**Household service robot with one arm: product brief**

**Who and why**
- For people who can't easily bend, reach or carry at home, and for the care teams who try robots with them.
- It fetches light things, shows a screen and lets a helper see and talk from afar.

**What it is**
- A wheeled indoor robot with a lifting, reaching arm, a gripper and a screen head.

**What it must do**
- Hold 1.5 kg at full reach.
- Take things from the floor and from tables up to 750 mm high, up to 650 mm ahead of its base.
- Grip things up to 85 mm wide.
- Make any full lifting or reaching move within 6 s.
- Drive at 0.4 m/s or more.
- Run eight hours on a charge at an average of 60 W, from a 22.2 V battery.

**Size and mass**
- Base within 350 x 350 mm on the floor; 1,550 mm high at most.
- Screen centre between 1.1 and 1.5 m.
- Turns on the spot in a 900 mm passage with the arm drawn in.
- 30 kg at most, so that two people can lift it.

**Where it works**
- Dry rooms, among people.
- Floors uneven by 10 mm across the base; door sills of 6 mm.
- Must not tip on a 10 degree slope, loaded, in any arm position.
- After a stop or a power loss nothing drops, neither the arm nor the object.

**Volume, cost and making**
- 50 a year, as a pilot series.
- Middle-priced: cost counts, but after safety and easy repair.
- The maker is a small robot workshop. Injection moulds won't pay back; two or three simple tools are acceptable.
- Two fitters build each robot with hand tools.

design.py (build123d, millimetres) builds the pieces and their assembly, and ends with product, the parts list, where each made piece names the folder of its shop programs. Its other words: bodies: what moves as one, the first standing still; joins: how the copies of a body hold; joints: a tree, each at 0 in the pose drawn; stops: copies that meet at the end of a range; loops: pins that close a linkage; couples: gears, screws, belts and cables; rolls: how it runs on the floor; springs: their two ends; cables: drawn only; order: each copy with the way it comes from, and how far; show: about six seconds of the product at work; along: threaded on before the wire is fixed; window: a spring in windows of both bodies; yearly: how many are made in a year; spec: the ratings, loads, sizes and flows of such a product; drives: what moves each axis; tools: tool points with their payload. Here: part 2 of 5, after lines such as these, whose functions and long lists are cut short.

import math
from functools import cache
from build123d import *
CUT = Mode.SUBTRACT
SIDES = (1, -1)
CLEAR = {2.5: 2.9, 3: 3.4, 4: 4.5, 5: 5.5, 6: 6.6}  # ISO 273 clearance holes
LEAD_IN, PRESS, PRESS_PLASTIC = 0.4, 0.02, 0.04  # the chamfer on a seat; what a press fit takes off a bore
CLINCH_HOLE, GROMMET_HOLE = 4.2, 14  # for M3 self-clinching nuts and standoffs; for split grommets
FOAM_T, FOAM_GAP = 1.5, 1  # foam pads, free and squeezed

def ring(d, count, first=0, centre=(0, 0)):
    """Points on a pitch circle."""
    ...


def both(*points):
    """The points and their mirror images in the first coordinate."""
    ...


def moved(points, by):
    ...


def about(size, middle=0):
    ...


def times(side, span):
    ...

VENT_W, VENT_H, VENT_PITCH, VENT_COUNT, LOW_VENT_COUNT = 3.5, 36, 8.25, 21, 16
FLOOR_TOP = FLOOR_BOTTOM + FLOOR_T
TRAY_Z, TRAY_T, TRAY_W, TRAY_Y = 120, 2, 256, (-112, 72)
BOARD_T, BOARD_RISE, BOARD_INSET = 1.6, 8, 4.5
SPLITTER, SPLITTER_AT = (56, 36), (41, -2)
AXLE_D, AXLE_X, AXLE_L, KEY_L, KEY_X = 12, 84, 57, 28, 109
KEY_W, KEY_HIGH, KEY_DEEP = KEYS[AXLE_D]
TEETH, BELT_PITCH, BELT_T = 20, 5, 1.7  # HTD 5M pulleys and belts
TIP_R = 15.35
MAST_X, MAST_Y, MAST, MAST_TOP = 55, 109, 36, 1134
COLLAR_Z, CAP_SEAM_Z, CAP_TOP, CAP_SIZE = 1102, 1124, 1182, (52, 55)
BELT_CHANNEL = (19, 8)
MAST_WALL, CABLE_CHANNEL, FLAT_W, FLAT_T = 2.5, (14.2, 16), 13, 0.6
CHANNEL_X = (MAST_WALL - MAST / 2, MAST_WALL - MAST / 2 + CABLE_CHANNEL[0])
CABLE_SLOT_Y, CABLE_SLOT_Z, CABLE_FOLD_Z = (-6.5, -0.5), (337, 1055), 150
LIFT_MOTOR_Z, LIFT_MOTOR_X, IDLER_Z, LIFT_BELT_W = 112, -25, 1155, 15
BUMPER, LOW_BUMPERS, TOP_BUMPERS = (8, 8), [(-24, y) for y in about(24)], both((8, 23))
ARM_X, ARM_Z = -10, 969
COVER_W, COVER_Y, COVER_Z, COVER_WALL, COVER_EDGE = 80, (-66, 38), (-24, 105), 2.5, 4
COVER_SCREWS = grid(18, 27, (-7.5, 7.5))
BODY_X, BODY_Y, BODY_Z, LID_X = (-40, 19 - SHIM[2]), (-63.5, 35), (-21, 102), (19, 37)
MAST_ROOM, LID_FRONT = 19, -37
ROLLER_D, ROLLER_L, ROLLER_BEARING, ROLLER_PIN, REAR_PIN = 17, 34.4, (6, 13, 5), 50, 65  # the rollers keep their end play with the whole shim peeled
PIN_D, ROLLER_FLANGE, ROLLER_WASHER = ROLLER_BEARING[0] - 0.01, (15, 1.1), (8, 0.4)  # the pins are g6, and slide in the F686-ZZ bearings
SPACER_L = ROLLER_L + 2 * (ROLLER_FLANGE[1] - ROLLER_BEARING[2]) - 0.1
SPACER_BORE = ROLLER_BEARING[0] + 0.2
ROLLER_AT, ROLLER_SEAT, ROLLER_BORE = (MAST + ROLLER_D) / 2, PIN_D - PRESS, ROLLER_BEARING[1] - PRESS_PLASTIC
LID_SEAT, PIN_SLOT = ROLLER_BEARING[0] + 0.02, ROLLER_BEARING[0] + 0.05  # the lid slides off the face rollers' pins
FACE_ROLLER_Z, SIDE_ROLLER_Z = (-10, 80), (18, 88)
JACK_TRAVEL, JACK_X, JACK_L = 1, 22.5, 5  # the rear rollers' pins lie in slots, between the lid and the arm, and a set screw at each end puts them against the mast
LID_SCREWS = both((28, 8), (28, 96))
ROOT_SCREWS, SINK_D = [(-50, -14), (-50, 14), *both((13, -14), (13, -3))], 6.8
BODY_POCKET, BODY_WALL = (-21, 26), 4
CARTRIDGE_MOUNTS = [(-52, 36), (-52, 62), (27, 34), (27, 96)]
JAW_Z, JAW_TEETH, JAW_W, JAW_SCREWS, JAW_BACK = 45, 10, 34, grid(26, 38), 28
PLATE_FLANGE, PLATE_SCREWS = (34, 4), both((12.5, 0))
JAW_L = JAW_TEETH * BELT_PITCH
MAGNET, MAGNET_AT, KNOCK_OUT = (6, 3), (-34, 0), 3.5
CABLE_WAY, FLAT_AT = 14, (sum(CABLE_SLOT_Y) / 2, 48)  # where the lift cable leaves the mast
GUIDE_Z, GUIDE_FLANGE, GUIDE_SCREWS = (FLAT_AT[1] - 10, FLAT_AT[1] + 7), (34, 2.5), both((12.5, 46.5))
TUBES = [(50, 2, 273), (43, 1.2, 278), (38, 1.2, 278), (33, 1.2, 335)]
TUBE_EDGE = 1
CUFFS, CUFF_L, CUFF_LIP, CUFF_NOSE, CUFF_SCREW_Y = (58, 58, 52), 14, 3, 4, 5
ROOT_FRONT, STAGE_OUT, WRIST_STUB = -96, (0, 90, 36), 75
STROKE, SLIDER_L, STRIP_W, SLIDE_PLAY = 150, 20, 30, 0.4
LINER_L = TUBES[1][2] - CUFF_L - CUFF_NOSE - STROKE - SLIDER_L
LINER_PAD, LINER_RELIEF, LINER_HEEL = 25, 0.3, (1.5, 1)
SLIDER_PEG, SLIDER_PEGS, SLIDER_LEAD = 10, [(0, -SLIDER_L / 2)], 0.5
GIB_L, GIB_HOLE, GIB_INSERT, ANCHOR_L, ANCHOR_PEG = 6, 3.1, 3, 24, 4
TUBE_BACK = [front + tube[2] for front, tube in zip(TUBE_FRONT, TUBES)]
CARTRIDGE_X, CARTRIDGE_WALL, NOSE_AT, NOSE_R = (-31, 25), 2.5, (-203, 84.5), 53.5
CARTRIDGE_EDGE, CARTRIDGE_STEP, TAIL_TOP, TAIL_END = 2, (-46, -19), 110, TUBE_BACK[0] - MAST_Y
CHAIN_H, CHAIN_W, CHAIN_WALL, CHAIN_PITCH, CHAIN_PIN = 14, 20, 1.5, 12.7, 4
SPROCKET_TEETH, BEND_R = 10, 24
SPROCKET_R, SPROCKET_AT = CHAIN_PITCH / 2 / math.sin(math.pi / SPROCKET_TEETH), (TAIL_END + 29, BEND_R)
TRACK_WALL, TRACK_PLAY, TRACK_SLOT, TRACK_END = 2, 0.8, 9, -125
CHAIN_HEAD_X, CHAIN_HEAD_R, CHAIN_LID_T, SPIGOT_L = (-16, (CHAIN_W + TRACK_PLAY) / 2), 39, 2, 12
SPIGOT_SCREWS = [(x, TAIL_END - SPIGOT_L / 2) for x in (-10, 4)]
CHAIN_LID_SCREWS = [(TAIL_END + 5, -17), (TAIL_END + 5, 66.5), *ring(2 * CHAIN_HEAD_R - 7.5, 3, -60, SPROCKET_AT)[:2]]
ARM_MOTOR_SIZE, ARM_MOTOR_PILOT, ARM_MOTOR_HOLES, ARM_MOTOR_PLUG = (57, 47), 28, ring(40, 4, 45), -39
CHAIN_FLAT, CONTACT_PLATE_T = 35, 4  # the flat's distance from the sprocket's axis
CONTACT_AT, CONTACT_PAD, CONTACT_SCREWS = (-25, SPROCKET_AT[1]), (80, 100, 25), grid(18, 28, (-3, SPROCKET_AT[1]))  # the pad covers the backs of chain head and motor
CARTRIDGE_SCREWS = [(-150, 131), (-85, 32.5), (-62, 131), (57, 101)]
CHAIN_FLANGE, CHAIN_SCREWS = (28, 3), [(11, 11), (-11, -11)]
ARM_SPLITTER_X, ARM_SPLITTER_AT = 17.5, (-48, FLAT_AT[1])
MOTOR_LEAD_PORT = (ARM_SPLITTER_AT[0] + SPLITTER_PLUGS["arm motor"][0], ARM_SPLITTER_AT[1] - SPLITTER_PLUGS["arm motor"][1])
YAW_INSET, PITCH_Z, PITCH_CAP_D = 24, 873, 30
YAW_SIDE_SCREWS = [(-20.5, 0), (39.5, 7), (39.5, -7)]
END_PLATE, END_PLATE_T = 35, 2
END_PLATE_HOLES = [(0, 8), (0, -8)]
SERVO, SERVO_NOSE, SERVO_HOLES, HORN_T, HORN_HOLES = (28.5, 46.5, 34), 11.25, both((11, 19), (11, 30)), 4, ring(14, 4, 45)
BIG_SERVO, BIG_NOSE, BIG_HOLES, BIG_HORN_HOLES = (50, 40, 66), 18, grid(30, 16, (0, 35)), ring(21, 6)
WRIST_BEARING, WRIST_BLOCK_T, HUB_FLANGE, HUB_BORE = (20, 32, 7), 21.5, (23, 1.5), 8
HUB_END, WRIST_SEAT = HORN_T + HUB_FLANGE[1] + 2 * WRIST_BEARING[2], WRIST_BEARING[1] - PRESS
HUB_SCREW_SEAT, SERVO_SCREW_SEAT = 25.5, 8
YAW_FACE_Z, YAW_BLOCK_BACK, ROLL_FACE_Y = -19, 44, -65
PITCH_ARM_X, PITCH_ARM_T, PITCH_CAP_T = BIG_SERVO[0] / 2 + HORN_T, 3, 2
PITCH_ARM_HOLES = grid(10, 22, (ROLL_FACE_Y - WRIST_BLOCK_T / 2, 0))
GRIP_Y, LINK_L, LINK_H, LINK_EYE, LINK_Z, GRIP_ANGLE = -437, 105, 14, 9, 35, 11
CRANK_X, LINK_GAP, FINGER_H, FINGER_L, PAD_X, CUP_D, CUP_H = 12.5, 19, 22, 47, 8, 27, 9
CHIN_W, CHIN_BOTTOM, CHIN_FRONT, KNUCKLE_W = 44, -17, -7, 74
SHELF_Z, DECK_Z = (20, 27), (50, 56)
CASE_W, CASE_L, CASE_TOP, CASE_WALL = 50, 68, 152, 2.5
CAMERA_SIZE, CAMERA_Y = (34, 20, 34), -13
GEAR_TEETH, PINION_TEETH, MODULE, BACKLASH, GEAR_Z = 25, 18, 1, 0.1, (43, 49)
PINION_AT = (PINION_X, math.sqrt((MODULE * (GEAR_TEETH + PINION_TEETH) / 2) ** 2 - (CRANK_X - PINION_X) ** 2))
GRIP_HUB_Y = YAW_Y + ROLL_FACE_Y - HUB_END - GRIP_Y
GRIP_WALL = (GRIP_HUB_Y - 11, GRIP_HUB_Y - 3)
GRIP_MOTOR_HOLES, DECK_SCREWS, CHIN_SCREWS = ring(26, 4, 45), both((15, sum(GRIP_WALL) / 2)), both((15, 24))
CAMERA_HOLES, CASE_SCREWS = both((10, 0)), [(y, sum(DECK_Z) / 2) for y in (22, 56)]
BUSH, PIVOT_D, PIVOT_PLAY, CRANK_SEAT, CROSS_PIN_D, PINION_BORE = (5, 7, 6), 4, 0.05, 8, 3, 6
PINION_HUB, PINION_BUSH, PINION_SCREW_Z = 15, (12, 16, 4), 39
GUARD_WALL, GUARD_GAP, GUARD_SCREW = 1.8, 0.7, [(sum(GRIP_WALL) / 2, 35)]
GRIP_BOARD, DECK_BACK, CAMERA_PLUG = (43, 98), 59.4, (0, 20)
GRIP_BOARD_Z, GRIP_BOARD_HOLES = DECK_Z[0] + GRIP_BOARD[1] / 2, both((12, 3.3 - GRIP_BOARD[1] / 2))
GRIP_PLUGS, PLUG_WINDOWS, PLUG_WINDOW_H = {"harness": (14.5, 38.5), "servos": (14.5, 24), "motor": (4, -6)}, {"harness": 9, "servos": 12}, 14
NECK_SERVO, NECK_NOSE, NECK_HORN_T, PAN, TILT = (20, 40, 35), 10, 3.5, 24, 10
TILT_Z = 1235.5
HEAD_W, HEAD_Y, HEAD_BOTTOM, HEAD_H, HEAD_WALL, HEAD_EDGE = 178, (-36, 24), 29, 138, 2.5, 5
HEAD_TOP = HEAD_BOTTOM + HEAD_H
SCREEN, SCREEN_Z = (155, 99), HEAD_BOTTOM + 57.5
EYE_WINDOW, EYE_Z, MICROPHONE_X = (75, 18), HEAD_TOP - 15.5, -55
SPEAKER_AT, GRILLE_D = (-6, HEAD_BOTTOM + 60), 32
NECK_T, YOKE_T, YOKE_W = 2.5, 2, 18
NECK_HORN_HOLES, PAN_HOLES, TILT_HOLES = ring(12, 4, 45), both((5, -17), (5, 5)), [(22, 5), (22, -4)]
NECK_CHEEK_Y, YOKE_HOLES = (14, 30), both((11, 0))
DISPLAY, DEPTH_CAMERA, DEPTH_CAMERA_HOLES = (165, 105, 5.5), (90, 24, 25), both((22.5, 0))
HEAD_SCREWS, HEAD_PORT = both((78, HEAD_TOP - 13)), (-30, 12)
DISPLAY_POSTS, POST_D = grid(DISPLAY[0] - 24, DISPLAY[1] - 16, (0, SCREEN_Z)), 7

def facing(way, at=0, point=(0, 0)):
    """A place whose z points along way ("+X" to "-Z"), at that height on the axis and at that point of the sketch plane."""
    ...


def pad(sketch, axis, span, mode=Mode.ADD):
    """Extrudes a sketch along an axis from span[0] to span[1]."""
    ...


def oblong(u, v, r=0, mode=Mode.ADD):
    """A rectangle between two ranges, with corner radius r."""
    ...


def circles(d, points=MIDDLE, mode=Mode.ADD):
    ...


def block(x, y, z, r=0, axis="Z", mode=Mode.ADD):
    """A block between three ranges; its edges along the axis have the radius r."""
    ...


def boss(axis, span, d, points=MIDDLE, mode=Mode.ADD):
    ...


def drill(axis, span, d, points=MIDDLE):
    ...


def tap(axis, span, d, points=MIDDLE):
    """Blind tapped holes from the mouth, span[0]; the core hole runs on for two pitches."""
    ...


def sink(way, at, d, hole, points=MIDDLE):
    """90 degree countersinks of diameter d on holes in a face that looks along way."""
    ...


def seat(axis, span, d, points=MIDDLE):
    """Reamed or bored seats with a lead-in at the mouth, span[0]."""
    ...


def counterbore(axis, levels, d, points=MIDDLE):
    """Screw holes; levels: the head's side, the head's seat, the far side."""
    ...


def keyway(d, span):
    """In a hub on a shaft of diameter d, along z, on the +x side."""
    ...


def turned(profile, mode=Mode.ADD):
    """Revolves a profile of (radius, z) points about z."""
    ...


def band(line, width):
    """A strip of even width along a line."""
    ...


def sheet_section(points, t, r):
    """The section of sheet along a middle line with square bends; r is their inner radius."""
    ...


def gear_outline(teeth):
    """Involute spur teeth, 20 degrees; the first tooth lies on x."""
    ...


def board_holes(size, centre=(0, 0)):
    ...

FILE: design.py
# ---------------------------------------------------------------- Carriage
def roller_seats(x, face_span, face_seat, slot_end):
    """Windows and pin holes for two side rollers, with holes to knock their pins out; for the face rollers, pin holes in front and slots with set screws behind."""
    wall, end, sides = (math.copysign(MAST_ROOM, x), math.copysign(COVER_W, x)), -ROLLER_PIN / 2 - 1, [(x, z) for z in SIDE_ROLLER_Z]
    block(wall, about(2 * MAST_ROOM), about(24, SIDE_ROLLER_Z[0]), 3.5, "X", CUT)
    block(wall, about(2 * MAST_ROOM), (SIDE_ROLLER_Z[1] - 12, COVER_Z[1] + 10), 3.5, "X", CUT)
    seat("Y", (BODY_Y[1], end), ROLLER_SEAT, sides)
    drill("Y", (end, end - 0.6), ROLLER_BEARING[0] - 0.2, sides)  # run-out for the reamer
    drill("Y", (end, BODY_Y[0]), KNOCK_OUT, sides)
    seat("X", face_span, face_seat, [(-ROLLER_AT, z) for z in FACE_ROLLER_Z])
    with BuildSketch() as slots:
        with Locations(*[(ROLLER_AT, z) for z in FACE_ROLLER_Z]):
            SlotCenterToCenter(JACK_TRAVEL, PIN_SLOT)
    pad(slots, "X", (face_span[0], slot_end), CUT)
    drill("Y", (BODY_Y[1], ROLLER_AT), 3, [(math.copysign(JACK_X, x), z) for z in FACE_ROLLER_Z])


def make_carriage_body():
    """Wraps three sides of the mast and carries the arm. Through the window in its back the belt is laid into its jaw."""
    inner, far, (pocket_y, pocket_z) = (-MAST_ROOM, BODY_X[1]), 20, BODY_POCKET
    with BuildPart() as body:
        block(BODY_X, BODY_Y, BODY_Z, 1.5, "X")
        with BuildSketch() as room:
            oblong(about(2 * MAST_ROOM), (BODY_Z[0] - far, BODY_Z[1] + far))
            oblong((LID_FRONT, BODY_Y[1] + far), (BODY_Z[0] - far, FACE_ROLLER_Z[0] + 10.5), 6.5)
            oblong((BODY_Y[0] - far, BODY_Y[1] + far), about(20, FACE_ROLLER_Z[1]))
            oblong((BODY_Y[0] - far, 0), (pocket_z, FACE_ROLLER_Z[1]))
            oblong((BODY_Y[0] - far, LID_FRONT), (pocket_z, BODY_Z[1] + far))
            oblong((0, JAW_BACK), (JAW_Z - JAW_L / 2 - 7, FACE_ROLLER_Z[1]), 6.5)
        pad(room, "X", inner, CUT)
        with BuildSketch() as pocket:
            oblong((BODY_Y[0] - far, pocket_y), (pocket_z, FACE_ROLLER_Z[1] - 10), 6.5)
            oblong((BODY_Y[0] - far, LID_FRONT), (pocket_z, BODY_Z[1] + far))
        pad(pocket, "X", (BODY_X[0] + BODY_WALL, 0), CUT)
        roller_seats(-ROLLER_AT, (-MAST_ROOM, -ROLLER_PIN / 2 - 1), ROLLER_SEAT, BODY_X[0])
        block((BODY_X[0], 0), about(CABLE_WAY), SIDE_ROLLER_Z, 3.5, "X", CUT)  # way for the cable guide
        drill("X", (BODY_X[0], BODY_X[0] + BODY_WALL), 3, CARTRIDGE_MOUNTS[:2])
        tap("X", (BODY_X[0], BODY_X[0] + 6.5), 3, CARTRIDGE_MOUNTS[2:] + GUIDE_SCREWS)
        tap("X", (BODY_X[0], BODY_X[0] + 9), 3, ROOT_SCREWS)
        tap("X", (BODY_X[1], BODY_X[1] - 9), 4, LID_SCREWS)
        tap("Y", (BODY_Y[0], BODY_Y[0] + 7), 3, COVER_SCREWS)
        block(about(LIFT_BELT_W + 2), (JAW_BACK, BODY_Y[1]), (JAW_Z - JAW_L / 2 - 5, FACE_ROLLER_Z[1]), 4.2, "Y", CUT)
        drill("Y", (BODY_Y[1], BODY_Y[1] - PLATE_FLANGE[1]), PLATE_FLANGE[0] + 1.5, [(0, JAW_Z)])
        drill("Y", (BODY_Y[1], JAW_BACK), CLEAR[3], moved(PLATE_SCREWS, (0, JAW_Z)))
        counterbore("Y", (BODY_Y[1], JAW_BACK + 3.5, JAW_BACK), 3, moved(JAW_SCREWS, (0, JAW_Z)))
        drill("Z", (BODY_Z[0], BODY_Z[0] + MAGNET[1]), MAGNET[0] + 0.1, [MAGNET_AT])
    return body.part


def make_carriage_lid():
    with BuildPart() as lid:
        block(LID_X, (LID_FRONT, BODY_Y[1]), BODY_Z, 1.5, "X")
        roller_seats(ROLLER_AT, (MAST_ROOM, ROLLER_PIN / 2 + 1), LID_SEAT, ROLLER_PIN / 2 + 1)
        counterbore("X", (LID_X[1], LID_X[1] - 5, LID_X[0]), 4, LID_SCREWS)
    return lid.part


def make_roller():
    """Its edges are only broken, so that the tread covers the mast's lands at both ends of its play."""
    r, bore, end, edge = ROLLER_D / 2, ROLLER_BORE / 2, ROLLER_L / 2, 0.2
    with BuildPart() as roller:
        turned([(bore, -end), (r - edge, -end), (r, edge - end), (r, end - edge), (r - edge, end), (bore, end)])
    return roller.part


def make_roller_spacer():
    """Lies between the bearings' inner rings. Its belly centres it in the roller, so that the pin finds its bore."""
    bore, tip, r, end = SPACER_BORE / 2, ROLLER_WASHER[0] / 2, ROLLER_BEARING[1] / 2 - 0.3, SPACER_L / 2
    with BuildPart() as spacer:
        turned([(bore, -end), (tip, -end), (r, r - tip - end), (r, end + tip - r), (tip, end), (bore, end)])
    return spacer.part


def make_cable_guide():
    """Its blade runs in the mast's slot. The lift cable, folded once, is laid into its slit from above and taped there"""
    face = BODY_X[0] - CARTRIDGE_WALL
    flange, floor = (face - GUIDE_FLANGE[1], face), FLAT_AT[1] - FLAT_W / 2 - 0.2
    with BuildPart() as guide:
        block(flange, about(GUIDE_FLANGE[0]), GUIDE_Z, 3, "X")
        block((face, -MAST_ROOM - 0.5), about(CABLE_WAY - 0.4), GUIDE_Z, 1, "X")
        block((face, CHANNEL_X[1] - 0.7), (CABLE_SLOT_Y[0] + 0.5, CABLE_SLOT_Y[1] - 0.5), GUIDE_Z)
        chamfer(guide.edges().filter_by(Axis.Z).group_by(Axis.X)[-1], 0.6)
        with BuildSketch() as slit:
            oblong((flange[0], 0), (floor, GUIDE_Z[1]))
            oblong((CHANNEL_X[0], 0), GUIDE_Z)
        pad(slit, "Y", about(2 * FLAT_T + 0.2, FLAT_AT[0]), CUT)
        drill("X", flange, CLEAR[3], GUIDE_SCREWS)
    return guide.part


def make_belt_jaw():
    """Reaches into the mast's rear channel and takes five teeth of each end of the belt."""
    flange = (MAST_ROOM, JAW_BACK)
    with BuildPart() as jaw:
        block(about(BELT_CHANNEL[0] - 1), (MAST / 2 - BELT_CHANNEL[1] + 1, flange[0]), about(JAW_L))
        block(about(JAW_W), flange, about(JAW_L), 2, "Y")
        drill("X", about(JAW_W), 3.1, [(TIP_R - 0.6, (k + 0.5) * BELT_PITCH - JAW_L / 2) for k in range(JAW_TEETH)])
        block(about(LIFT_BELT_W + 0.4), (TIP_R, flange[1]), about(JAW_L), mode=CUT)
        drill("Y", flange, 3, JAW_SCREWS + PLATE_SCREWS)
    return jaw.part


def make_belt_plate():
    """Goes in from behind the carriage, once the belt lies in the jaw; its tongue keeps the teeth there."""
    flange = (BODY_Y[1] - PLATE_FLANGE[1], BODY_Y[1])
    with BuildPart() as plate:
        with BuildSketch() as outline:
            Circle(PLATE_FLANGE[0] / 2)
            Rectangle(LIFT_BELT_W, JAW_L)
            fillet(outline.vertices().filter_by(lambda v: 1 < abs(v.Y) < JAW_L / 2 - 1), 3.2)
        pad(outline, "Y", flange)
        block(about(LIFT_BELT_W), (TIP_R + BELT_T, flange[0]), about(JAW_L))
        drill("Y", flange, CLEAR[3], PLATE_SCREWS)
        sink("+Y", flange[1], SINK_D, CLEAR[3], PLATE_SCREWS)
    return plate.part


def make_carriage_cover():
    """Open toward the arm; slides on from the other side."""
    half = COVER_W / 2
    with BuildPart() as cover:
        block((0.3 - half, half), COVER_Y, COVER_Z)
        fillet(cover.edges().filter_by_position(Axis.X, 1 - half, half), COVER_EDGE)
        block((-half, half - COVER_WALL), (COVER_Y[0] + COVER_WALL, COVER_Y[1] - COVER_WALL), (COVER_Z[0] + COVER_WALL, COVER_Z[1] - COVER_WALL), 1.5, "X", CUT)
        block((-COVER_W, MAST_ROOM + 1), about(2 * MAST_ROOM + 2), COVER_Z, 2, mode=CUT)
        block((-COVER_W, MAST_ROOM + 1), (0, TOP_BUMPERS[0][1] + BUMPER[0] / 2 + 1), (0, COVER_Z[1]), 2, mode=CUT)  # the bumpers reach the carriage here
        drill("Y", (COVER_Y[0], COVER_Y[0] + COVER_WALL), CLEAR[3], COVER_SCREWS)
    return cover.part


# ---------------------------------------------------------------- Telescope
def tube_bore(k):
    return TUBES[k][0] - 2 * TUBES[k][1]


def square(size, span, r=0, mode=Mode.ADD):
    block(about(size), span, about(size), r, "Y", mode)


def arm_tube(k):
    """y = 0 is the front end. The sliders' pegs sit in holes at the back."""
    size, wall, length = TUBES[k]
    with BuildPart() as tube:
        square(size, (0, length), TUBE_EDGE)
        square(tube_bore(k), (0, length), mode=CUT)
        if k > 0:
            pegs = moved(SLIDER_PEGS, (0, length))
            drill("Z", about(size), SLIDER_PEG, pegs)
            drill("X", about(size), SLIDER_PEG, [(y, x) for x, y in pegs])
        if k < 3:
            drill("X", about(size), GIB_HOLE, [(CUFF_SCREW_Y, 0)])
    return tube.part


def make_root_tube():
    """Countersunk screws hold it to the carriage from inside; they go in through the holes opposite."""
    screws, spigot = moved(ROOT_SCREWS, (MAST_Y - ROOT_FRONT, 0)), moved(SPIGOT_SCREWS, (0, MAST_Y - ROOT_FRONT))
    with BuildPart() as tube:
        add(arm_tube(0))
        drill("X", (0, TUBES[0][0]), CLEAR[3], screws)
        sink("-X", tube_bore(0) / 2, SINK_D, CLEAR[3], screws)
        drill("X", (0, -TUBES[0][0]), 7.5, screws)
        drill("Z", about(TUBES[0][0]), CLEAR[3], spigot)
        for side, s in zip("+-", SIDES):
            sink(side + "Z", s * TUBES[0][0] / 2, SINK_D, CLEAR[3], spigot)
    return tube.part


def make_second_tube():
    return arm_tube(1)


def make_third_tube():
    return arm_tube(2)


def make_wrist_tube():
    size = TUBES[3][0]
    with BuildPart() as tube:
        add(arm_tube(3))
        block(about(size), (0, YAW_INSET + YAW_BLOCK_BACK), (-size, 1 - tube_bore(3) / 2), mode=CUT)  # opening for the yaw block
        drill("X", about(size), CLEAR[2.5], moved(YAW_SIDE_SCREWS, (YAW_INSET, 0)))
    return tube.part


def cuff_screw_x(k):
    return tube_bore(k) / 2 + GIB_L


def cuff(k):
    """Wiper and inner stop on the front of tube k; it traps the liners' heels. Two set screws peg it to its tube, and bring the side liners up to the next tube's widest place."""
    size, inner, heels = TUBES[k][0], TUBES[k + 1][0], tube_bore(k) + 2 * LINER_HEEL[1] + 0.2
    with BuildPart() as collar:
        square(CUFFS[k], (-CUFF_LIP, CUFF_L - CUFF_LIP), 2.5)
        square(inner + 8, (-CUFF_LIP - CUFF_NOSE, 0), 2)
        square(size + 0.3, (0, CUFF_L), 1, CUT)
        chamfer(collar.faces().sort_by(Axis.Y)[-1].inner_wires()[0].edges(), 0.5)
        square(inner + 1, (-CUFF_L, 0), 1, CUT)
        for wide, high in ((STRIP_W + 0.4, heels), (heels, STRIP_W + 0.4)):
            block(about(wide), (-LINER_HEEL[0], 0), about(high), mode=CUT)
        for s in SIDES:
            drill("X", times(s, (cuff_screw_x(k), CUFFS[k])), 5, [(CUFF_SCREW_Y, 0)])
            drill("X", times(s, (cuff_screw_x(k) - GIB_INSERT - 1, cuff_screw_x(k))), 4, [(CUFF_SCREW_Y, 0)])
        drill("X", about(CUFFS[k]), CLEAR[3], [(CUFF_SCREW_Y, 0)])
    return collar.part


def make_root_cuff():
    return cuff(0)


def make_second_cuff():
    return cuff(1)


def make_third_cuff():
    return cuff(2)


def strip_t(k):
    """Of the acetal between tube k and the next; it is milled to suit the batch of tube."""
    return round((tube_bore(k) - TUBES[k + 1][0] - SLIDE_PLAY) / 2, 2)


def liner(k):
    """Goes in from the front, between tube k and the next; its back, z = 0, lies on tube k. Only its pad bears. Its thinner tail stops the next tube's slider."""
    thick, (heel_l, heel_h) = strip_t(k), LINER_HEEL
    with BuildPart() as strip:
        with BuildSketch() as side:
            Polygon((-heel_l, -thick), (LINER_L, -thick), (LINER_L, -LINER_RELIEF), (LINER_PAD + LINER_RELIEF, -LINER_RELIEF), (LINER_PAD, 0),
                    (0, 0), (0, heel_h), (-heel_l, heel_h), align=None)
        pad(side, "X", about(STRIP_W))
    return strip.part


def make_root_liner():
    return liner(0)


def make_liner():
    return liner(1)


def slider(k, beyond=0):
    """Its back, z = 0, lies on tube k, and its peg is pressed into that wall. Its bevel leads it into the tube outside."""
    with BuildPart() as strip:
        block(about(STRIP_W), (-SLIDER_L, 0), (-strip_t(k - 1), 0))
        chamfer(strip.edges().filter_by(Axis.X).group_by(Axis.Y)[-1].sort_by(Axis.Z)[0], SLIDER_LEAD)
        boss("Z", (0, TUBES[k][1] + beyond), SLIDER_PEG + PRESS_PLASTIC, SLIDER_PEGS)
    return strip.part


def make_second_slider():
    return slider(1)


def make_third_slider():
    return slider(2)


def make_wrist_slider():
    """Its long peg goes on into the chain anchor."""
    return slider(3, ANCHOR_PEG)


def make_chain_anchor():
    """Four pegs hold it in the last tube; the push chain's end bracket is screwed to its back, y = 0."""
    size = tube_bore(3) - 0.2
    with BuildPart() as anchor:
        square(size, (-ANCHOR_L, 0), 1)
        chamfer(anchor.faces().sort_by(Axis.Y)[0].edges(), 0.5)
        block(about(17), (-ANCHOR_L, 0), about(17), 2, "Y", CUT)  # way for the harness
        for s in SIDES:
            deep = times(s, (size / 2 - ANCHOR_PEG - 0.3, size))
            drill("Z", deep, SLIDER_PEG + 0.2, SLIDER_PEGS)
            drill("X", deep, SLIDER_PEG + 0.2, [(y, x) for x, y in SLIDER_PEGS])
        drill("Y", (0, -ANCHOR_L), 2.3, CHAIN_SCREWS)
    return anchor.part


# ---------------------------------------------------------------- Chain drive and cartridge
GROOVE_H, GROOVE_X = CHAIN_H + TRACK_PLAY, about(CHAIN_W + TRACK_PLAY)
COIL_R = NOSE_R - CARTRIDGE_WALL - TRACK_WALL - GROOVE_H / 2 + 0.1
COIL_BOTTOM, NOSE_TIP = NOSE_AT[1] - COIL_R, (NOSE_AT[0] - COIL_R, NOSE_AT[1])
CHAIN_HOME = TUBE_BACK[3] + sum(STAGE_OUT) + CHAIN_FLANGE[1] + CHAIN_PITCH - MAST_Y  # behind the bracket, with the arm drawn in
# The sprocket lies in the chain's last bend, with 165 degrees of wrap. Only the straight into the tubes bears thrust; the chain in the cartridge is slack.
TO_NOSE = Vector(NOSE_AT) - Vector(SPROCKET_AT)
RUN_UP = TO_NOSE.normalized().rotate(Axis.Z, -math.degrees(math.acos((BEND_R - COIL_R) / TO_NOSE.length)))
RUN = [Vector(SPROCKET_AT) + RUN_UP * BEND_R, Vector(NOSE_AT) + RUN_UP * COIL_R]


def chain_line(start, whole):
    """From the tubes round the sprocket and into the nose; with whole, on to the end of the track."""
    with BuildLine() as line:
        Line((start, 0), (SPROCKET_AT[0], 0))
        ThreePointArc((SPROCKET_AT[0], 0), (SPROCKET_AT[0] + BEND_R, BEND_R), RUN[0])
        Line(*RUN)
        ThreePointArc(RUN[1], (NOSE_AT[0], NOSE_AT[1] + COIL_R), NOSE_TIP)
        if whole:
            RadiusArc(NOSE_TIP, (NOSE_AT[0], COIL_BOTTOM), -COIL_R)
            Line((NOSE_AT[0], COIL_BOTTOM), (TRACK_END, COIL_BOTTOM))
    return line.wires()[0]


def chain_head_outline():
    foot, shoulder = Vector(SPROCKET_AT) + Vector(CHAIN_HEAD_R, 0).rotate(Axis.Z, -60), Vector(SPROCKET_AT) + RUN_UP * CHAIN_HEAD_R
    top = shoulder.Y + (shoulder.X - TAIL_END) * RUN_UP.X / RUN_UP.Y
    with BuildSketch() as outline:
        with BuildLine():
            Polyline(shoulder, (TAIL_END, top), (TAIL_END, -TUBES[0][0] / 2), (TAIL_END + 19, -TUBES[0][0] / 2), foot)
            ThreePointArc(foot, (SPROCKET_AT[0] + CHAIN_HEAD_R, BEND_R), shoulder)
        make_face()
        oblong((SPROCKET_AT[0] + CHAIN_FLAT, SPROCKET_AT[0] + 2 * CHAIN_HEAD_R), about(4 * CHAIN_HEAD_R, BEND_R), 0, CUT)  # flat for the contact plate
    return outline


def make_chain_head():
    """Plugs into the root tube and carries the arm's motor. Its wall keeps the chain on the sprocket and leads it out straight"""
    half, floor = tube_bore(0) / 2 - 0.1, (CHAIN_HEAD_X[0], GROOVE_X[0])
    with BuildPart() as head:
        pad(chain_head_outline(), "X", CHAIN_HEAD_X)
        with BuildSketch() as spigot:
            oblong((TAIL_END - SPIGOT_L, TAIL_END), about(2 * half))
            chamfer(spigot.vertices().group_by(Axis.X)[0], 1)
        pad(spigot, "X", CHAIN_HEAD_X)
        with BuildSketch() as groove:
            add(band(chain_line(0, False), GROOVE_H).sketch)
            circles(2 * BEND_R + 1, [SPROCKET_AT])
            fillet(groove.vertices().filter_by(lambda v: TAIL_END < v.X < SPROCKET_AT[0] - 1), 1.5)
        pad(groove, "X", GROOVE_X, CUT)
        for s in SIDES:
            tap("Z", times(s, (half, half - 7.5)), 3, SPIGOT_SCREWS)
        drill("X", floor, ARM_MOTOR_PILOT + 0.1, [SPROCKET_AT])
        drill("X", floor, CLEAR[3], moved(ARM_MOTOR_HOLES, SPROCKET_AT))
        sink("+X", floor[1], SINK_D, CLEAR[3], moved(ARM_MOTOR_HOLES, SPROCKET_AT))
        tap("X", (CHAIN_HEAD_X[1], CHAIN_HEAD_X[1] - 7.5), 3, CHAIN_LID_SCREWS)
        tap("Y", (SPROCKET_AT[0] + CHAIN_FLAT, SPROCKET_AT[0] + CHAIN_FLAT - 4.5), 3, CONTACT_SCREWS)  # these end short of the groove
    return head.part


def make_contact_plate():
    """Backs the whole contact pad; z = 0 lies on the chain head's flat."""
    holes = moved(CONTACT_SCREWS, (-CONTACT_AT[0], -CONTACT_AT[1]))
    with BuildPart() as plate:
        block(about(CONTACT_PAD[0]), about(CONTACT_PAD[1]), (0, CONTACT_PLATE_T), 3)
        drill("Z", (0, CONTACT_PLATE_T), CLEAR[3], holes)
        sink("+Z", CONTACT_PLATE_T, SINK_D, CLEAR[3], holes)
    return plate.part


def make_chain_lid():
    with BuildPart() as lid:
        pad(chain_head_outline(), "Z", (0, CHAIN_LID_T))
        drill("Z", (0, CHAIN_LID_T), CLEAR[3], CHAIN_LID_SCREWS)
    return lid.part


@cache
def cartridge_outline(inset):
    (y, z), root_top, back = NOSE_AT, TUBES[0][0] / 2 + 0.5, TAIL_END - 0.3
    with BuildSketch() as outline:
        with BuildLine():
            Polyline((y, z + NOSE_R), (CARTRIDGE_STEP[0], z + NOSE_R), (CARTRIDGE_STEP[1], TAIL_TOP), (back, TAIL_TOP), (back, root_top),
                     (y + 24, root_top), (y + 14, z - NOSE_R), (y, z - NOSE_R))
            ThreePointArc((y, z - NOSE_R), (y - NOSE_R, z), (y, z + NOSE_R))
        make_face()
        fillet(outline.vertices().group_by(Axis.X)[-1].sort_by(Axis.Y)[-1], 18)
        fillet(outline.vertices().filter_by(lambda v: CARTRIDGE_STEP[0] - 1 < v.X < CARTRIDGE_STEP[1] + 1), 8)
        if inset:
            offset(amount=-inset, kind=Kind.INTERSECTION)
    return outline


def cartridge_shell(outer):
    """A shell from the chain's plane, x = 0, out to x = outer."""
    floor = outer - math.copysign(CARTRIDGE_WALL, outer)
    pad(cartridge_outline(0), "X", (0, outer))
    fillet(edges().filter_by_position(Axis.X, outer - 0.1, outer + 0.1), CARTRIDGE_EDGE)
    pad(cartridge_outline(CARTRIDGE_WALL), "X", (0, floor), CUT)
    boss("X", (0, floor), 10, CARTRIDGE_SCREWS)


def make_inner_cartridge():
    """Carries the chain's track on a rib. A slot along the track lets the harness follow the chain's tail."""
    line, wall, side = chain_line(0, True), (CARTRIDGE_X[1] - CARTRIDGE_WALL, CARTRIDGE_X[1]), GROOVE_X[1] + TRACK_WALL
    posts = board_holes(SPLITTER, ARM_SPLITTER_AT)
    with BuildPart() as room:
        pad(cartridge_outline(1), "X", (0, wall[1]))
        pad(cartridge_outline(CARTRIDGE_WALL + 0.5), "X", (-side, 0))
    with BuildPart() as track:
        pad(band(line, GROOVE_H + 2 * TRACK_WALL), "X", (-side, side))
        pad(band(line, 3), "X", (0, wall[0]))
        add(room.part, mode=Mode.INTERSECT)
    with BuildPart() as half:
        cartridge_shell(wall[1])
        add(track.part)
        boss("X", (ARM_SPLITTER_X, wall[0]), 7, posts)
        pad(band(line, GROOVE_H), "X", GROOVE_X, CUT)
        pad(band(line, TRACK_SLOT), "X", (-side, 0), CUT)
        drill("X", (0, 11), 2.3, CARTRIDGE_SCREWS)
        drill("X", (ARM_SPLITTER_X, wall[0] + 0.5), 2.3, posts)
        drill("X", wall, CLEAR[3], CARTRIDGE_MOUNTS + GUIDE_SCREWS)
        block(wall, about(CABLE_WAY), (GUIDE_Z[0] - 0.3, GUIDE_Z[1] + 0.3), 1, "X", CUT)  # for the cable guide
    return half.part


def make_outer_cartridge():
    """The lid; the harness's slack lies in it."""
    with BuildPart() as half:
        cartridge_shell(CARTRIDGE_X[0])
        pad(band(chain_line(0, True), GROOVE_H), "X", GROOVE_X, CUT)  # the chain's way to the sprocket
        drill("X", (CARTRIDGE_X[0], CARTRIDGE_X[0] + CARTRIDGE_WALL), GROMMET_HOLE, [MOTOR_LEAD_PORT])  # for the motor's lead
        counterbore("X", (CARTRIDGE_X[0], -4, 0), 3, CARTRIDGE_SCREWS)
    return half.part

# ---------------------------------------------------------------- Wrist
def wrist_bearing_seat():
    """The servo's face is z = 0 and its horn points to -z; two 6804 bearings stop on a lip."""
    seat("Z", (0, -HUB_END), WRIST_SEAT)
    drill("Z", (-HUB_END, -WRIST_BLOCK_T), WRIST_BEARING[1] - 3)
    counterbore("Z", (-WRIST_BLOCK_T, -SERVO_SCREW_SEAT, 0), 2.5, SERVO_HOLES)


def make_yaw_block():
    """Its two posts go into the last tube, with the yaw servo between them."""
    size, inside = TUBES[3][0], tube_bore(3) - 0.2
    top = inside / 2 - YAW_FACE_Z
    with BuildPart() as housing:
        with BuildSketch() as outline:
            Circle(WRIST_BEARING[1] / 2 + 3)
            oblong(about(size), (-YAW_INSET, YAW_BLOCK_BACK), 1)
            fillet(outline.vertices().filter_by(lambda v: abs(v.Y) < 15), 8)
        pad(outline, "Z", (-WRIST_BLOCK_T, 0))
        block(about(inside), (-YAW_INSET, -WRIST_BEARING[1] / 2 - 1), (0, top), 1)
        block(about(inside), (SERVO[1] - SERVO_NOSE + 0.25, YAW_BLOCK_BACK), (0, top), 1)
        block(about(13), (YAW_BLOCK_BACK - 12, YAW_BLOCK_BACK + 10), (-WRIST_BLOCK_T, top), 6.2, mode=CUT)  # way for the harness
        wrist_bearing_seat()
        front, *rear = moved(YAW_SIDE_SCREWS, (0, -YAW_FACE_Z))
        for s in SIDES:
            tap("X", times(s, (inside / 2, inside / 2 - 6.5)), 2.5, [front, *rear])
        drill("Y", (-YAW_INSET, -WRIST_BEARING[1] / 2), 2.5, moved(END_PLATE_HOLES, (0, -YAW_FACE_Z)))
    return housing.part


def make_end_plate():
    """Shuts the last tube and covers its cut edge."""
    with BuildPart() as plate:
        block(about(END_PLATE), about(END_PLATE), (0, END_PLATE_T), 2.5)
        drill("Z", (0, END_PLATE_T), CLEAR[2.5], END_PLATE_HOLES)
    return plate.part


def make_wrist_hub():
    """Runs in the two bearings; four screws pass through it into the servo's horn."""
    r, bore, (flange, thick), length = WRIST_BEARING[0] / 2, HUB_BORE / 2, HUB_FLANGE, HUB_END - HORN_T
    with BuildPart() as hub:
        turned([(bore, 0), (flange / 2, 0), (flange / 2, thick), (r, thick), (r, length - 0.4), (r - 0.4, length), (bore + 0.3, length), (bore, length - 0.3)])
        drill("Z", (0, length), CLEAR[2.5], HORN_HOLES)
    return hub.part


def hub_face(axis, at, wall):
    """The boss and pilot that meet a wrist hub's end, on a wall that lies on the negative side of it."""
    boss(axis, (wall[1], at), HUB_FLANGE[0])
    boss(axis, (at, at + 2), HUB_BORE - 0.1)
    counterbore(axis, (wall[0], at + HUB_END - HUB_SCREW_SEAT, at), 2.5, HORN_HOLES)


YAW_HUB_Z = ARM_Z + YAW_FACE_Z - HUB_END - PITCH_Z


def make_yaw_bracket():
    """A saddle over the pitch servo; the origin is on the pitch axis."""
    plate, inside = (YAW_HUB_Z - 9, YAW_HUB_Z - 3), BIG_SERVO[0] + 0.1
    with BuildPart() as bracket:
        block(about(inside + 6), about(BIG_SERVO[1] + 0.5), (20, plate[1]), 1)
        block(about(inside), about(2 * BIG_SERVO[1]), (0, plate[0]), mode=CUT)
        hub_face("Z", YAW_HUB_Z, plate)
        drill("X", about(2 * inside), CLEAR[2.5], BIG_HOLES)
    return bracket.part


def make_pitch_arm():
    with BuildPart() as arm:
        with BuildSketch() as outline:
            Circle(PITCH_CAP_D / 2)
            oblong((ROLL_FACE_Y - WRIST_BLOCK_T, 0), about(PITCH_CAP_D))
            fillet(outline.vertices().group_by(Axis.X)[0], 3)
            oblong((ROLL_FACE_Y + 6, -22), about(14), 6, CUT)
            circles(CLEAR[3], BIG_HORN_HOLES, CUT)
            circles(CLEAR[3], PITCH_ARM_HOLES, CUT)
        pad(outline, "Z", about(PITCH_ARM_T))
    return arm.part


def make_pitch_cap():
    r = PITCH_CAP_D / 2
    with BuildPart() as cap:
        turned([(2.5, 0), (r, 0), (r, PITCH_CAP_T - 0.6), (r - 0.6, PITCH_CAP_T), (2.5, PITCH_CAP_T)])
        drill("Z", (0, PITCH_CAP_T), CLEAR[3], BIG_HORN_HOLES)
        sink("+Z", PITCH_CAP_T, SINK_D, CLEAR[3], BIG_HORN_HOLES)
    return cap.part


def make_roll_block():
    """y points up in the wrist."""
    x, low, top = PITCH_ARM_X, -WRIST_BEARING[1] / 2 - 3, SERVO[1] - SERVO_NOSE
    with BuildPart() as housing:
        with BuildSketch() as outline:
            Polygon((-x, low), (x, low), (x, 19), (SERVO[0] / 2 + 2, top), (-SERVO[0] / 2 - 2, top), (-x, 19), align=None)
            fillet(outline.vertices(), 4)
        pad(outline, "Z", (-WRIST_BLOCK_T, 0))
        wrist_bearing_seat()
        for s in SIDES:
            tap("X", times(s, (x, x - 7)), 3, [(z, y - ROLL_FACE_Y) for y, z in PITCH_ARM_HOLES])
    return housing.part


# ---------------------------------------------------------------- Gripper
GEAR_AT, LINK_AT = both((CRANK_X, 0)), both((CRANK_X + LINK_GAP, 0))


def knuckle(width, y):
    """A plate with two ears for the outer links' pins."""
    with BuildSketch() as outline:
        oblong(about(width), y, 2)
        oblong(about(KNUCKLE_W), about(-2 * CHIN_FRONT), 5)
        fillet(outline.vertices().filter_by(lambda v: abs(abs(v.X) - width / 2) < 0.01 and abs(abs(v.Y) + CHIN_FRONT) < 0.01), 4.2)
    return outline


def make_gripper_frame():
    with BuildPart() as frame:
        pad(knuckle(CHIN_W, (CHIN_FRONT + 1, GRIP_WALL[1] - 1)), "Z", SHELF_Z)
        block(about(CHIN_W), GRIP_WALL, (CHIN_BOTTOM, DECK_Z[0]), 2, "Y")
        hub_face("Y", GRIP_HUB_Y, GRIP_WALL)
        seat("Z", SHELF_Z[::-1], BUSH[1], GEAR_AT)
        seat("Z", SHELF_Z[::-1], PIVOT_D - PRESS, LINK_AT)
        seat("Z", SHELF_Z[::-1], PINION_BUSH[1], [PINION_AT])
        drill("Z", SHELF_Z, 3, CHIN_SCREWS)
        for s in SIDES:
            tap("X", times(s, (CHIN_W / 2, CHIN_W / 2 - 5.5)), 2.5, GUARD_SCREW)
        tap("Z", (DECK_Z[0], DECK_Z[0] - 8), 3, DECK_SCREWS)
    return frame.part


def make_gripper_deck():
    width = CASE_W - 2 * CASE_WALL
    with BuildPart() as deck:
        pad(knuckle(width, (CAMERA_Y - CAMERA_SIZE[1] / 2, DECK_BACK)), "Z", DECK_Z)
        seat("Z", DECK_Z, BUSH[1], GEAR_AT)
        seat("Z", DECK_Z, PIVOT_D, LINK_AT)
        seat("Z", DECK_Z, PINION_BUSH[1], [PINION_AT])
        units = moved(GRIP_MOTOR_HOLES, PINION_AT) + moved(CAMERA_HOLES, (0, CAMERA_Y))
        drill("Z", DECK_Z, CLEAR[3], units + DECK_SCREWS)
        sink("-Z", DECK_Z[0], SINK_D, CLEAR[3], units)
        for s in SIDES:
            tap("X", times(s, (width / 2, width / 2 - 5)), 2.5, CASE_SCREWS)
        tap("Y", (DECK_BACK, DECK_BACK - 5.5), 2.5, moved(GRIP_BOARD_HOLES, (0, GRIP_BOARD_Z)))
    return deck.part


def make_gear_shaft():
    """Its crank points to -y."""
    journal, r = BUSH[0] / 2 - 0.02, CRANK_SEAT / 2 - 0.01
    low, high = SHELF_Z[1] + 0.15, DECK_Z[0] - 0.15
    with BuildPart() as shaft:
        turned([(0, low - 5.5), (journal - 0.4, low - 5.5), (journal, low - 5.1), (journal, low), (r - 0.3, low), (r, low + 0.3),
                (r, GEAR_Z[0] - 0.6), (r + 0.6, GEAR_Z[0]), (r, GEAR_Z[0]), (r, high), (journal, high), (journal, high + 5.1), (journal - 0.4, high + 5.5), (0, high + 5.5)])
        pad(gear_outline(GEAR_TEETH), "Z", GEAR_Z)
        drill("X", about(CRANK_SEAT), CROSS_PIN_D, [(0, LINK_Z)])
    return shaft.part


def make_pinion():
    """Runs in a bush on each side of its teeth, so that the motor's shaft and key bring only torque."""
    journal, hub, deep = PINION_BUSH[0] / 2 - 0.02, PINION_HUB / 2, PINION_BUSH[2] - 0.4
    low, high = SHELF_Z[1] + 0.15, DECK_Z[0] - 0.15
    with BuildPart() as pinion:
        turned([(0, low - deep), (journal - 0.4, low - deep), (journal, low - deep + 0.4), (journal, low), (hub, low), (hub, high),
                (journal, high), (journal, high + deep - 0.4), (journal - 0.4, high + deep), (0, high + deep)])
        pad(gear_outline(PINION_TEETH), "Z", GEAR_Z)
        seat("Z", (high + deep, low - deep), PINION_BORE + PIVOT_PLAY)
        keyway(PINION_BORE, (low - deep, high + deep))
        drill("X", (0, hub), 3, [(0, PINION_SCREW_Z)])
    return pinion.part


def make_gear_guard():
    """Shuts the gears in between shelf and deck; the cranks and links swing under its front"""
    gear, eye, side = MODULE * (GEAR_TEETH + 2) + 2 * GUARD_GAP, LINK_EYE + 2 * GUARD_GAP, CHIN_W + 0.2

    def outline(wall):
        with BuildSketch() as shape:
            SlotCenterToCenter(2 * CRANK_X, gear + 2 * wall)
            SlotCenterToCenter(2 * (CRANK_X + LINK_GAP), eye + 2 * wall)
            oblong(about(side + 2 * wall), (0, GRIP_WALL[1]))
        return shape

    with BuildPart() as guard:
        pad(outline(GUARD_WALL), "Z", (SHELF_Z[1] + 0.2, DECK_Z[0] - 0.2))
        pad(outline(0), "Z", (SHELF_Z[1], DECK_Z[0]), CUT)
        block(about(2 * KNUCKLE_W), (-LINK_L, 0), (SHELF_Z[1], LINK_Z + LINK_H / 2 + 0.5), mode=CUT)
        drill("X", about(KNUCKLE_W), CLEAR[2.5], GUARD_SCREW)
    return guard.part


def link_outline(root_d, width):
    with BuildSketch() as outline:
        Circle(root_d / 2)
        circles(LINK_EYE, [(0, -LINK_L)])
        oblong(about(width), (-LINK_L, 0))
        fillet(outline.vertices().filter_by(lambda v: abs(abs(v.X) - width / 2) < 0.01), 6)
    return outline


def make_crank():
    high = about(LINK_H)
    with BuildPart() as crank:
        pad(link_outline(15, 7), "Z", high)
        seat("Z", high[::-1], CRANK_SEAT)
        seat("Z", high[::-1], PIVOT_D - PRESS, [(0, -LINK_L)])
        drill("X", about(16), CROSS_PIN_D - PRESS)
    return crank.part


def make_outer_link():
    """Its tall eye fills the gap between frame and deck."""
    low, top = SHELF_Z[1] + 0.15 - LINK_Z, DECK_Z[0] - 0.15 - LINK_Z
    with BuildPart() as link:
        pad(link_outline(LINK_EYE + 0.6, 5), "Z", about(LINK_H))
        boss("Z", (low, top), LINK_EYE)
        seat("Z", (top, low), PIVOT_D + PIVOT_PLAY)
        seat("Z", about(LINK_H)[::-1], PIVOT_D - PRESS, [(0, -LINK_L)])
    return link.part


def make_finger():
    """The origin is the crank's pin; the pad faces -x."""
    face, tip = CUP_H - PAD_X, [(-FINGER_L, 0)]
    with BuildPart() as dome:
        boss("X", (face, face + 10), CUP_D - 1, tip)
        fillet(dome.edges().filter_by(GeomType.CIRCLE).sort_by(Axis.X)[-1], 8)
    with BuildPart() as finger:
        with BuildSketch() as fork:
            with Locations((LINK_GAP / 2, 0)):
                SlotCenterToCenter(LINK_GAP, 12)
            Polygon((-3, 0), (face, -16), (face + 8, -19), (LINK_GAP + 3, -5), (LINK_GAP + 3, 0), align=None)
        pad(fork, "Z", about(FINGER_H))
        block((face, face + 7), (-FINGER_L, -12), about(FINGER_H - 4), 2.5, "Y")
        add(dome.part)
        block((-10, LINK_GAP + 10), (-6.5, 10), about(LINK_H + 0.5), mode=CUT)
        drill("Z", about(FINGER_H), PIVOT_D + PIVOT_PLAY, [(0, 0), (LINK_GAP, 0)])
        drill("X", (face, face + 7), 4, tip)  # M3 insert for the cup
    return finger.part


def make_motor_case():
    """Goes on last, over the motor and the board."""
    half, wall, edge = CASE_W / 2, CASE_WALL, DECK_Z[0] + GRIP_BOARD[1]
    with BuildPart() as case:
        block(about(CASE_W), (0, CASE_L), (DECK_Z[0], CASE_TOP))
        fillet(case.edges().filter_by_position(Axis.Z, DECK_Z[0] + 1, CASE_TOP), 4.5)
        block(about(CASE_W - 2 * wall), (wall, CASE_L - wall), (0, CASE_TOP - wall), 2, mode=CUT)
        block(about(CASE_W), (0, 12), DECK_Z, mode=CUT)
        block(about(CASE_W - 2 * wall), (DECK_BACK - 3, CASE_L - wall), (edge - 3, CASE_TOP - wall))
        with BuildSketch(Plane.XY.offset(edge - 3)) as mouth:  # a flared slot catches the board's top edge
            oblong(about(GRIP_BOARD[0] + 1.6), about(BOARD_T + 3, DECK_BACK + BOARD_T / 2))
        with BuildSketch(Plane.XY.offset(edge - 1.5)) as throat:
            oblong(about(GRIP_BOARD[0] + 0.4), about(BOARD_T + 0.3, DECK_BACK + BOARD_T / 2))
        loft([mouth.sketch, throat.sketch], mode=CUT)
        extrude(throat.sketch, 1.8, mode=CUT)
        drill("X", about(CASE_W), CLEAR[2.5], CASE_SCREWS)
        for name, width in PLUG_WINDOWS.items():
            block((half - wall, half), (DECK_BACK + 0.5 - PLUG_WINDOW_H, DECK_BACK + 0.5), about(width, GRIP_BOARD_Z + GRIP_PLUGS[name][1]), 1, "X", CUT)
    return case.part


def make_chin_cover():
    wall, back = 2, GRIP_WALL[0] - 0.2
    with BuildPart() as cover:
        block(about(CHIN_W), (CHIN_FRONT, back), (CHIN_BOTTOM, SHELF_Z[0]))
        fillet(cover.edges().filter_by(lambda e: e.center().Z < SHELF_Z[0] - 1 and e.center().Y < back - 1), 3)
        block(about(CHIN_W - 2 * wall), (CHIN_FRONT + wall, back), (CHIN_BOTTOM + wall, SHELF_Z[0]), mode=CUT)
        with BuildSketch() as tongue:  # shuts the gears' nip off from below, between the cranks
            front, top = CHIN_FRONT - 0.2, LINK_Z + LINK_H / 2 + 0.2
            Polygon((CHIN_FRONT + 1, SHELF_Z[0] - 8), (CHIN_FRONT + 1, SHELF_Z[0] - 0.2), (front, SHELF_Z[0] - 0.2), (front, top), (front - 9, top), (front - 9, top - wall),
                    (front - wall, top - 8), (front - wall, SHELF_Z[0] - 5), align=None)
        pad(tongue, "X", about(12))
        boss("Z", (CHIN_BOTTOM + 1, SHELF_Z[0]), 9.4, CHIN_SCREWS)
        counterbore("Z", (CHIN_BOTTOM, SHELF_Z[0] - 3, SHELF_Z[0]), 3, CHIN_SCREWS)
    return cover.part


# ---------------------------------------------------------------- Neck and head
NECK_FLOOR = CAP_TOP + NECK_SERVO[2] + NECK_HORN_T - TILT_Z
YOKE_X = NECK_SERVO[2] / 2 + NECK_HORN_T
HEAD_FRONT, HEAD_BACK = HEAD_Y[0] + HEAD_WALL, HEAD_Y[1] - HEAD_WALL  # the inner faces


def make_neck_bracket():
    """Sits on the pan servo's horn and holds the tilt servo by its tail."""
    x, low = (NECK_SERVO[2] + NECK_T) / 2, NECK_FLOOR + NECK_T / 2
    with BuildPart() as bracket:
        pad(sheet_section([(-x, NECK_SERVO[0] / 2), (-x, low), (x, low), (x, NECK_SERVO[0] / 2)], NECK_T, NECK_T), "Y", NECK_CHEEK_Y)
        block(about(28), (-11, NECK_CHEEK_Y[0] + 5), about(NECK_T, low), 4)
        drill("Z", about(NECK_T, low), CLEAR[2.5], NECK_HORN_HOLES)
        drill("X", about(4 * x), CLEAR[2.5], TILT_HOLES)
    return bracket.part


def make_head_yoke():
    x, top = YOKE_X + YOKE_T / 2, HEAD_BOTTOM - YOKE_T / 2
    with BuildPart() as yoke:
        pad(sheet_section([(-x, 0), (-x, top), (x, top), (x, 0)], YOKE_T, YOKE_T), "Y", about(YOKE_W))
        for s in SIDES:
            boss("X", about(YOKE_T, s * x), YOKE_W)
        drill("X", about(4 * x), CLEAR[2.5], NECK_HORN_HOLES)
        drill("Z", about(YOKE_T, top), CLEAR[3], YOKE_HOLES)
    return yoke.part


def make_head_shell():
    front, side = (HEAD_Y[0], HEAD_FRONT), HEAD_W / 2
    with BuildPart() as shell:
        block(about(HEAD_W), HEAD_Y, (HEAD_BOTTOM, HEAD_TOP), HEAD_EDGE, "Y")
        fillet(shell.faces().sort_by(Axis.Y)[0].edges(), 2)
        block(about(HEAD_W - 2 * HEAD_WALL), (HEAD_FRONT, HEAD_Y[1]), (HEAD_BOTTOM + HEAD_WALL, HEAD_TOP - HEAD_WALL), HEAD_EDGE - HEAD_WALL, "Y", CUT)
        block(about(DISPLAY[0] + 6), (HEAD_FRONT, HEAD_FRONT + 3), (HEAD_BOTTOM + 1, SCREEN_Z + DISPLAY[1] / 2 - 5), axis="Y")  # the display's seat
        block(about(DISPLAY[0] + 0.4), (HEAD_FRONT, HEAD_FRONT + 3), about(DISPLAY[1] + 0.4, SCREEN_Z), axis="Y", mode=CUT)
        with BuildSketch() as windows:
            oblong(about(SCREEN[0]), about(SCREEN[1], SCREEN_Z), 1)
            with Locations((0, EYE_Z)):
                SlotOverall(*EYE_WINDOW)
            circles(3, [(MICROPHONE_X, EYE_Z)])
        pad(windows, "Y", front, CUT)
        boss("Y", (HEAD_FRONT, HEAD_BACK), 9, HEAD_SCREWS)
        for x, z in HEAD_SCREWS:
            block((x + math.copysign(3, x), math.copysign(side - 1, x)), (HEAD_FRONT, HEAD_BACK), about(2, z))
        drill("Y", (HEAD_BACK, HEAD_BACK - 12), 2.3, HEAD_SCREWS)
        grille = [SPEAKER_AT, *ring(11, 6, 0, SPEAKER_AT), *ring(22, 12, 0, SPEAKER_AT)]
        for s in SIDES:
            drill("X", times(s, (side - 0.8, side)), GRILLE_D, [SPEAKER_AT])
            drill("X", times(s, (side - HEAD_WALL, side)), 3, grille)
        drill("Z", (HEAD_BOTTOM, HEAD_BOTTOM + HEAD_WALL), CLEAR[3], YOKE_HOLES)
        drill("Z", (HEAD_BOTTOM, HEAD_BOTTOM + HEAD_WALL), GROMMET_HOLE, [HEAD_PORT])  # way for the harness
    return shell.part


def make_head_lid():
    """Its posts hold the camera and, through foam pads, the display; the yoke's screws go into its keel"""
    floor, wall = HEAD_BOTTOM + HEAD_WALL, (HEAD_BACK, HEAD_Y[1])
    camera, camera_back = moved(DEPTH_CAMERA_HOLES, (0, EYE_Z)), HEAD_FRONT + DEPTH_CAMERA[2]
    with BuildPart() as lid:
        block(about(HEAD_W - 2 * HEAD_WALL - 0.4), wall, (floor + 0.2, HEAD_TOP - HEAD_WALL - 0.2), HEAD_EDGE - HEAD_WALL, "Y")
        boss("Y", (HEAD_FRONT + DISPLAY[2] + FOAM_GAP, HEAD_BACK), POST_D, DISPLAY_POSTS)
        boss("Y", (camera_back, HEAD_BACK), 10, camera)
        counterbore("Y", (HEAD_Y[1], camera_back + 4, camera_back), 3, camera)
        block(about(34), (-7, HEAD_BACK), (floor, floor + 9), 1)
        drill("Z", (floor, floor + 7), 4, YOKE_HOLES)
        drill("Y", wall, CLEAR[3], HEAD_SCREWS)
        with BuildSketch() as slots:
            with Locations((0, SCREEN_Z + 10)), GridLocations(VENT_PITCH, 0, 11, 1):
                SlotOverall(VENT_H, 3, rotation=90)
        pad(slots, "Y", wall, CUT)
    return lid.part


# ---------------------------------------------------------------- Standard parts
SCREW_HEADS = {  # diameter, height, key
    "ISO4762": {2.5: (4.5, 2.5, 2), 3: (5.5, 3, 2.5), 4: (7, 4, 3), 5: (8.5, 5, 4), 6: (10, 6, 5)},
    "ISO7380": {2.5: (4.7, 1.4, 1.5), 3: (5.7, 1.65, 2), 4: (7.6, 2.2, 2.5), 5: (9.5, 2.75, 3), 6: (10.5, 3.3, 4)},
    "ISO10642": {3: (6.72, 1.86, 2)},
    "ISO4026": {3: (3, 0, 1.5), 4: (4, 0, 2)},
    "TAPPING": {2.9: (5.5, 2.4, 2)},
}


@cache
def make_screw(kind, d, length):
    (head, high, key), r = SCREW_HEADS[kind][d], d / 2
    shank = [(0, -length), (0.3, -length), (r, 0.8 * d - length)] if kind == "TAPPING" else [(0, -length), (0.76 * r, -length), (r, 0.12 * d - length)]
    top = {"ISO4762": [(r, 0), (head / 2, 0), (head / 2, 0.9 * high), (0.45 * head, high)],
           "ISO7380": [(r, 0), (head / 2, 0), (head / 2, 0.15 * high), (0.455 * head, 0.4 * high), (0.25 * head, high)],
           "TAPPING": [(r, 0), (head / 2, 0), (head / 2, 0.55 * high), (0.33 * head, high)],
           "ISO10642": [(r, -high), (head / 2, 0)], "ISO4026": [(r, 0)]}[kind]
    crown = top[-1][1]
    with BuildPart() as screw:
        turned([*shank, *top, (0, crown)])
        with BuildSketch() as socket:
            RegularPolygon(key / 2, 6, major_radius=False)
        pad(socket, "Z", (crown - 0.55 * key, crown), CUT)
    return screw.part


@cache
def make_dowel(d, length):
    r, c = d / 2, d / 10
    with BuildPart() as pin:
        turned([(0, 0), (r - c, 0), (r, c), (r, length - c), (r - c, length), (0, length)])
    return pin.part


@cache
def make_sleeve(bore, outside, span):
    """Bushes, spacers, washers, inserts and standoffs."""
    with BuildPart() as sleeve:
        boss("Z", span, outside)
        drill("Z", span, bore)
    return sleeve.part


def race(size):
    return round(size[0] + 0.32 * (size[1] - size[0]), 1)


def make_inner_ring(size):
    return make_sleeve(size[0], race(size), (0, size[2]))


@cache
def make_outer_ring(size, flange=None):
    """A flange, by diameter and width, lies at z = 0."""
    with BuildPart() as outer:
        boss("Z", (0, size[2]), size[1])
        chamfer(outer.edges().filter_by(GeomType.CIRCLE).sort_by(Axis.Z)[1 if flange else 0:], 0.3)
        if flange:
            boss("Z", (0, flange[1]), flange[0])
        drill("Z", (0, size[2]), race(size) + 0.1)
    return outer.part


def make_key():
    with BuildPart() as key:
        with BuildSketch() as outline:
            with Locations((0, KEY_L / 2)):
                SlotOverall(KEY_L, KEY_W, rotation=90)
        pad(outline, "X", (AXLE_D / 2 + KEY_HIGH - KEY_W, AXLE_D / 2 + KEY_HIGH))
    return key.part


@cache
def make_bumper():
    with BuildPart() as bumper:
        turned([(0, 0), (BUMPER[0] / 2, 0), (0.42 * BUMPER[0], -BUMPER[1]), (0, -BUMPER[1])])
    return bumper.part


def make_grommet(wall, bores, lipped=True):
    """z = 0 is the outer face of the wall; bores: each cable's diameter and place. It sits tight in its hole."""
    r = GROMMET_HOLE / 2 + 0.1
    inner = [(r + 0.9, -wall), (r, -wall - 1.5), (0, -wall - 1.5)] if lipped else [(0, -wall)]
    with BuildPart() as grommet:
        turned([(0, 1.5), (r + 0.4, 1.5), (r + 0.9, 0), (r, 0), (r, -wall), *inner])
        for d, at in bores:
            drill("Z", (-wall - 1.5, 1.5), d, [at])
    return grommet.part


def make_clinch_nut():
    with BuildPart() as nut:
        turned([(1.5, -0.9), (CLINCH_HOLE / 2, -0.9), (CLINCH_HOLE / 2, 0), (3.15, 0), (3.15, 1.5), (1.5, 1.5)])
    return nut.part


def make_magnet():
    with BuildPart() as magnet:
        boss("Z", (0, MAGNET[1]), MAGNET[0])
        chamfer(magnet.edges().filter_by(GeomType.CIRCLE), 0.15)
    return magnet.part


def make_foam_pad(size, r):
    with BuildPart() as foam:
        block(about(size[0]), about(size[1]), (0, FOAM_T), r)
    return foam.part


def make_tray_post():
    high = TRAY_Z - FLOOR_TOP
    with BuildPart() as post:
        with BuildSketch() as outline:
            RegularPolygon(4, 6, major_radius=False)
        pad(outline, "Z", (0, high))
        drill("Z", (0, 10), 4)
        drill("Z", (high - 10, high), 4)
    return post.part


# ---------------------------------------------------------------- Bought units
def socket(way, at, point, size=(12, 7), high=3):
    """A keyed socket standing on a face."""
    with Locations(facing(way, at, point)):
        Box(*size, 2 * high)
        with Locations((0, 0, high)):
            Box(size[0] - 2, size[1] - 2, high, mode=CUT)
            with Locations((0, size[1] / 2 - 1, 0)):
                Box(2, 1, high, mode=CUT)


def sunk_socket(way, at, point, size=(9, 4.5), deep=4):
    with Locations(facing(way, at, point)):
        Box(*size, 2 * deep, mode=CUT)


def on_box(size, way):
    """Where the face that looks along way lies, on a box that stands centred on z = 0."""
    return size[2] if way == "+Z" else size["XY".index(way[1])] / (2 if way[0] == "+" else -2)
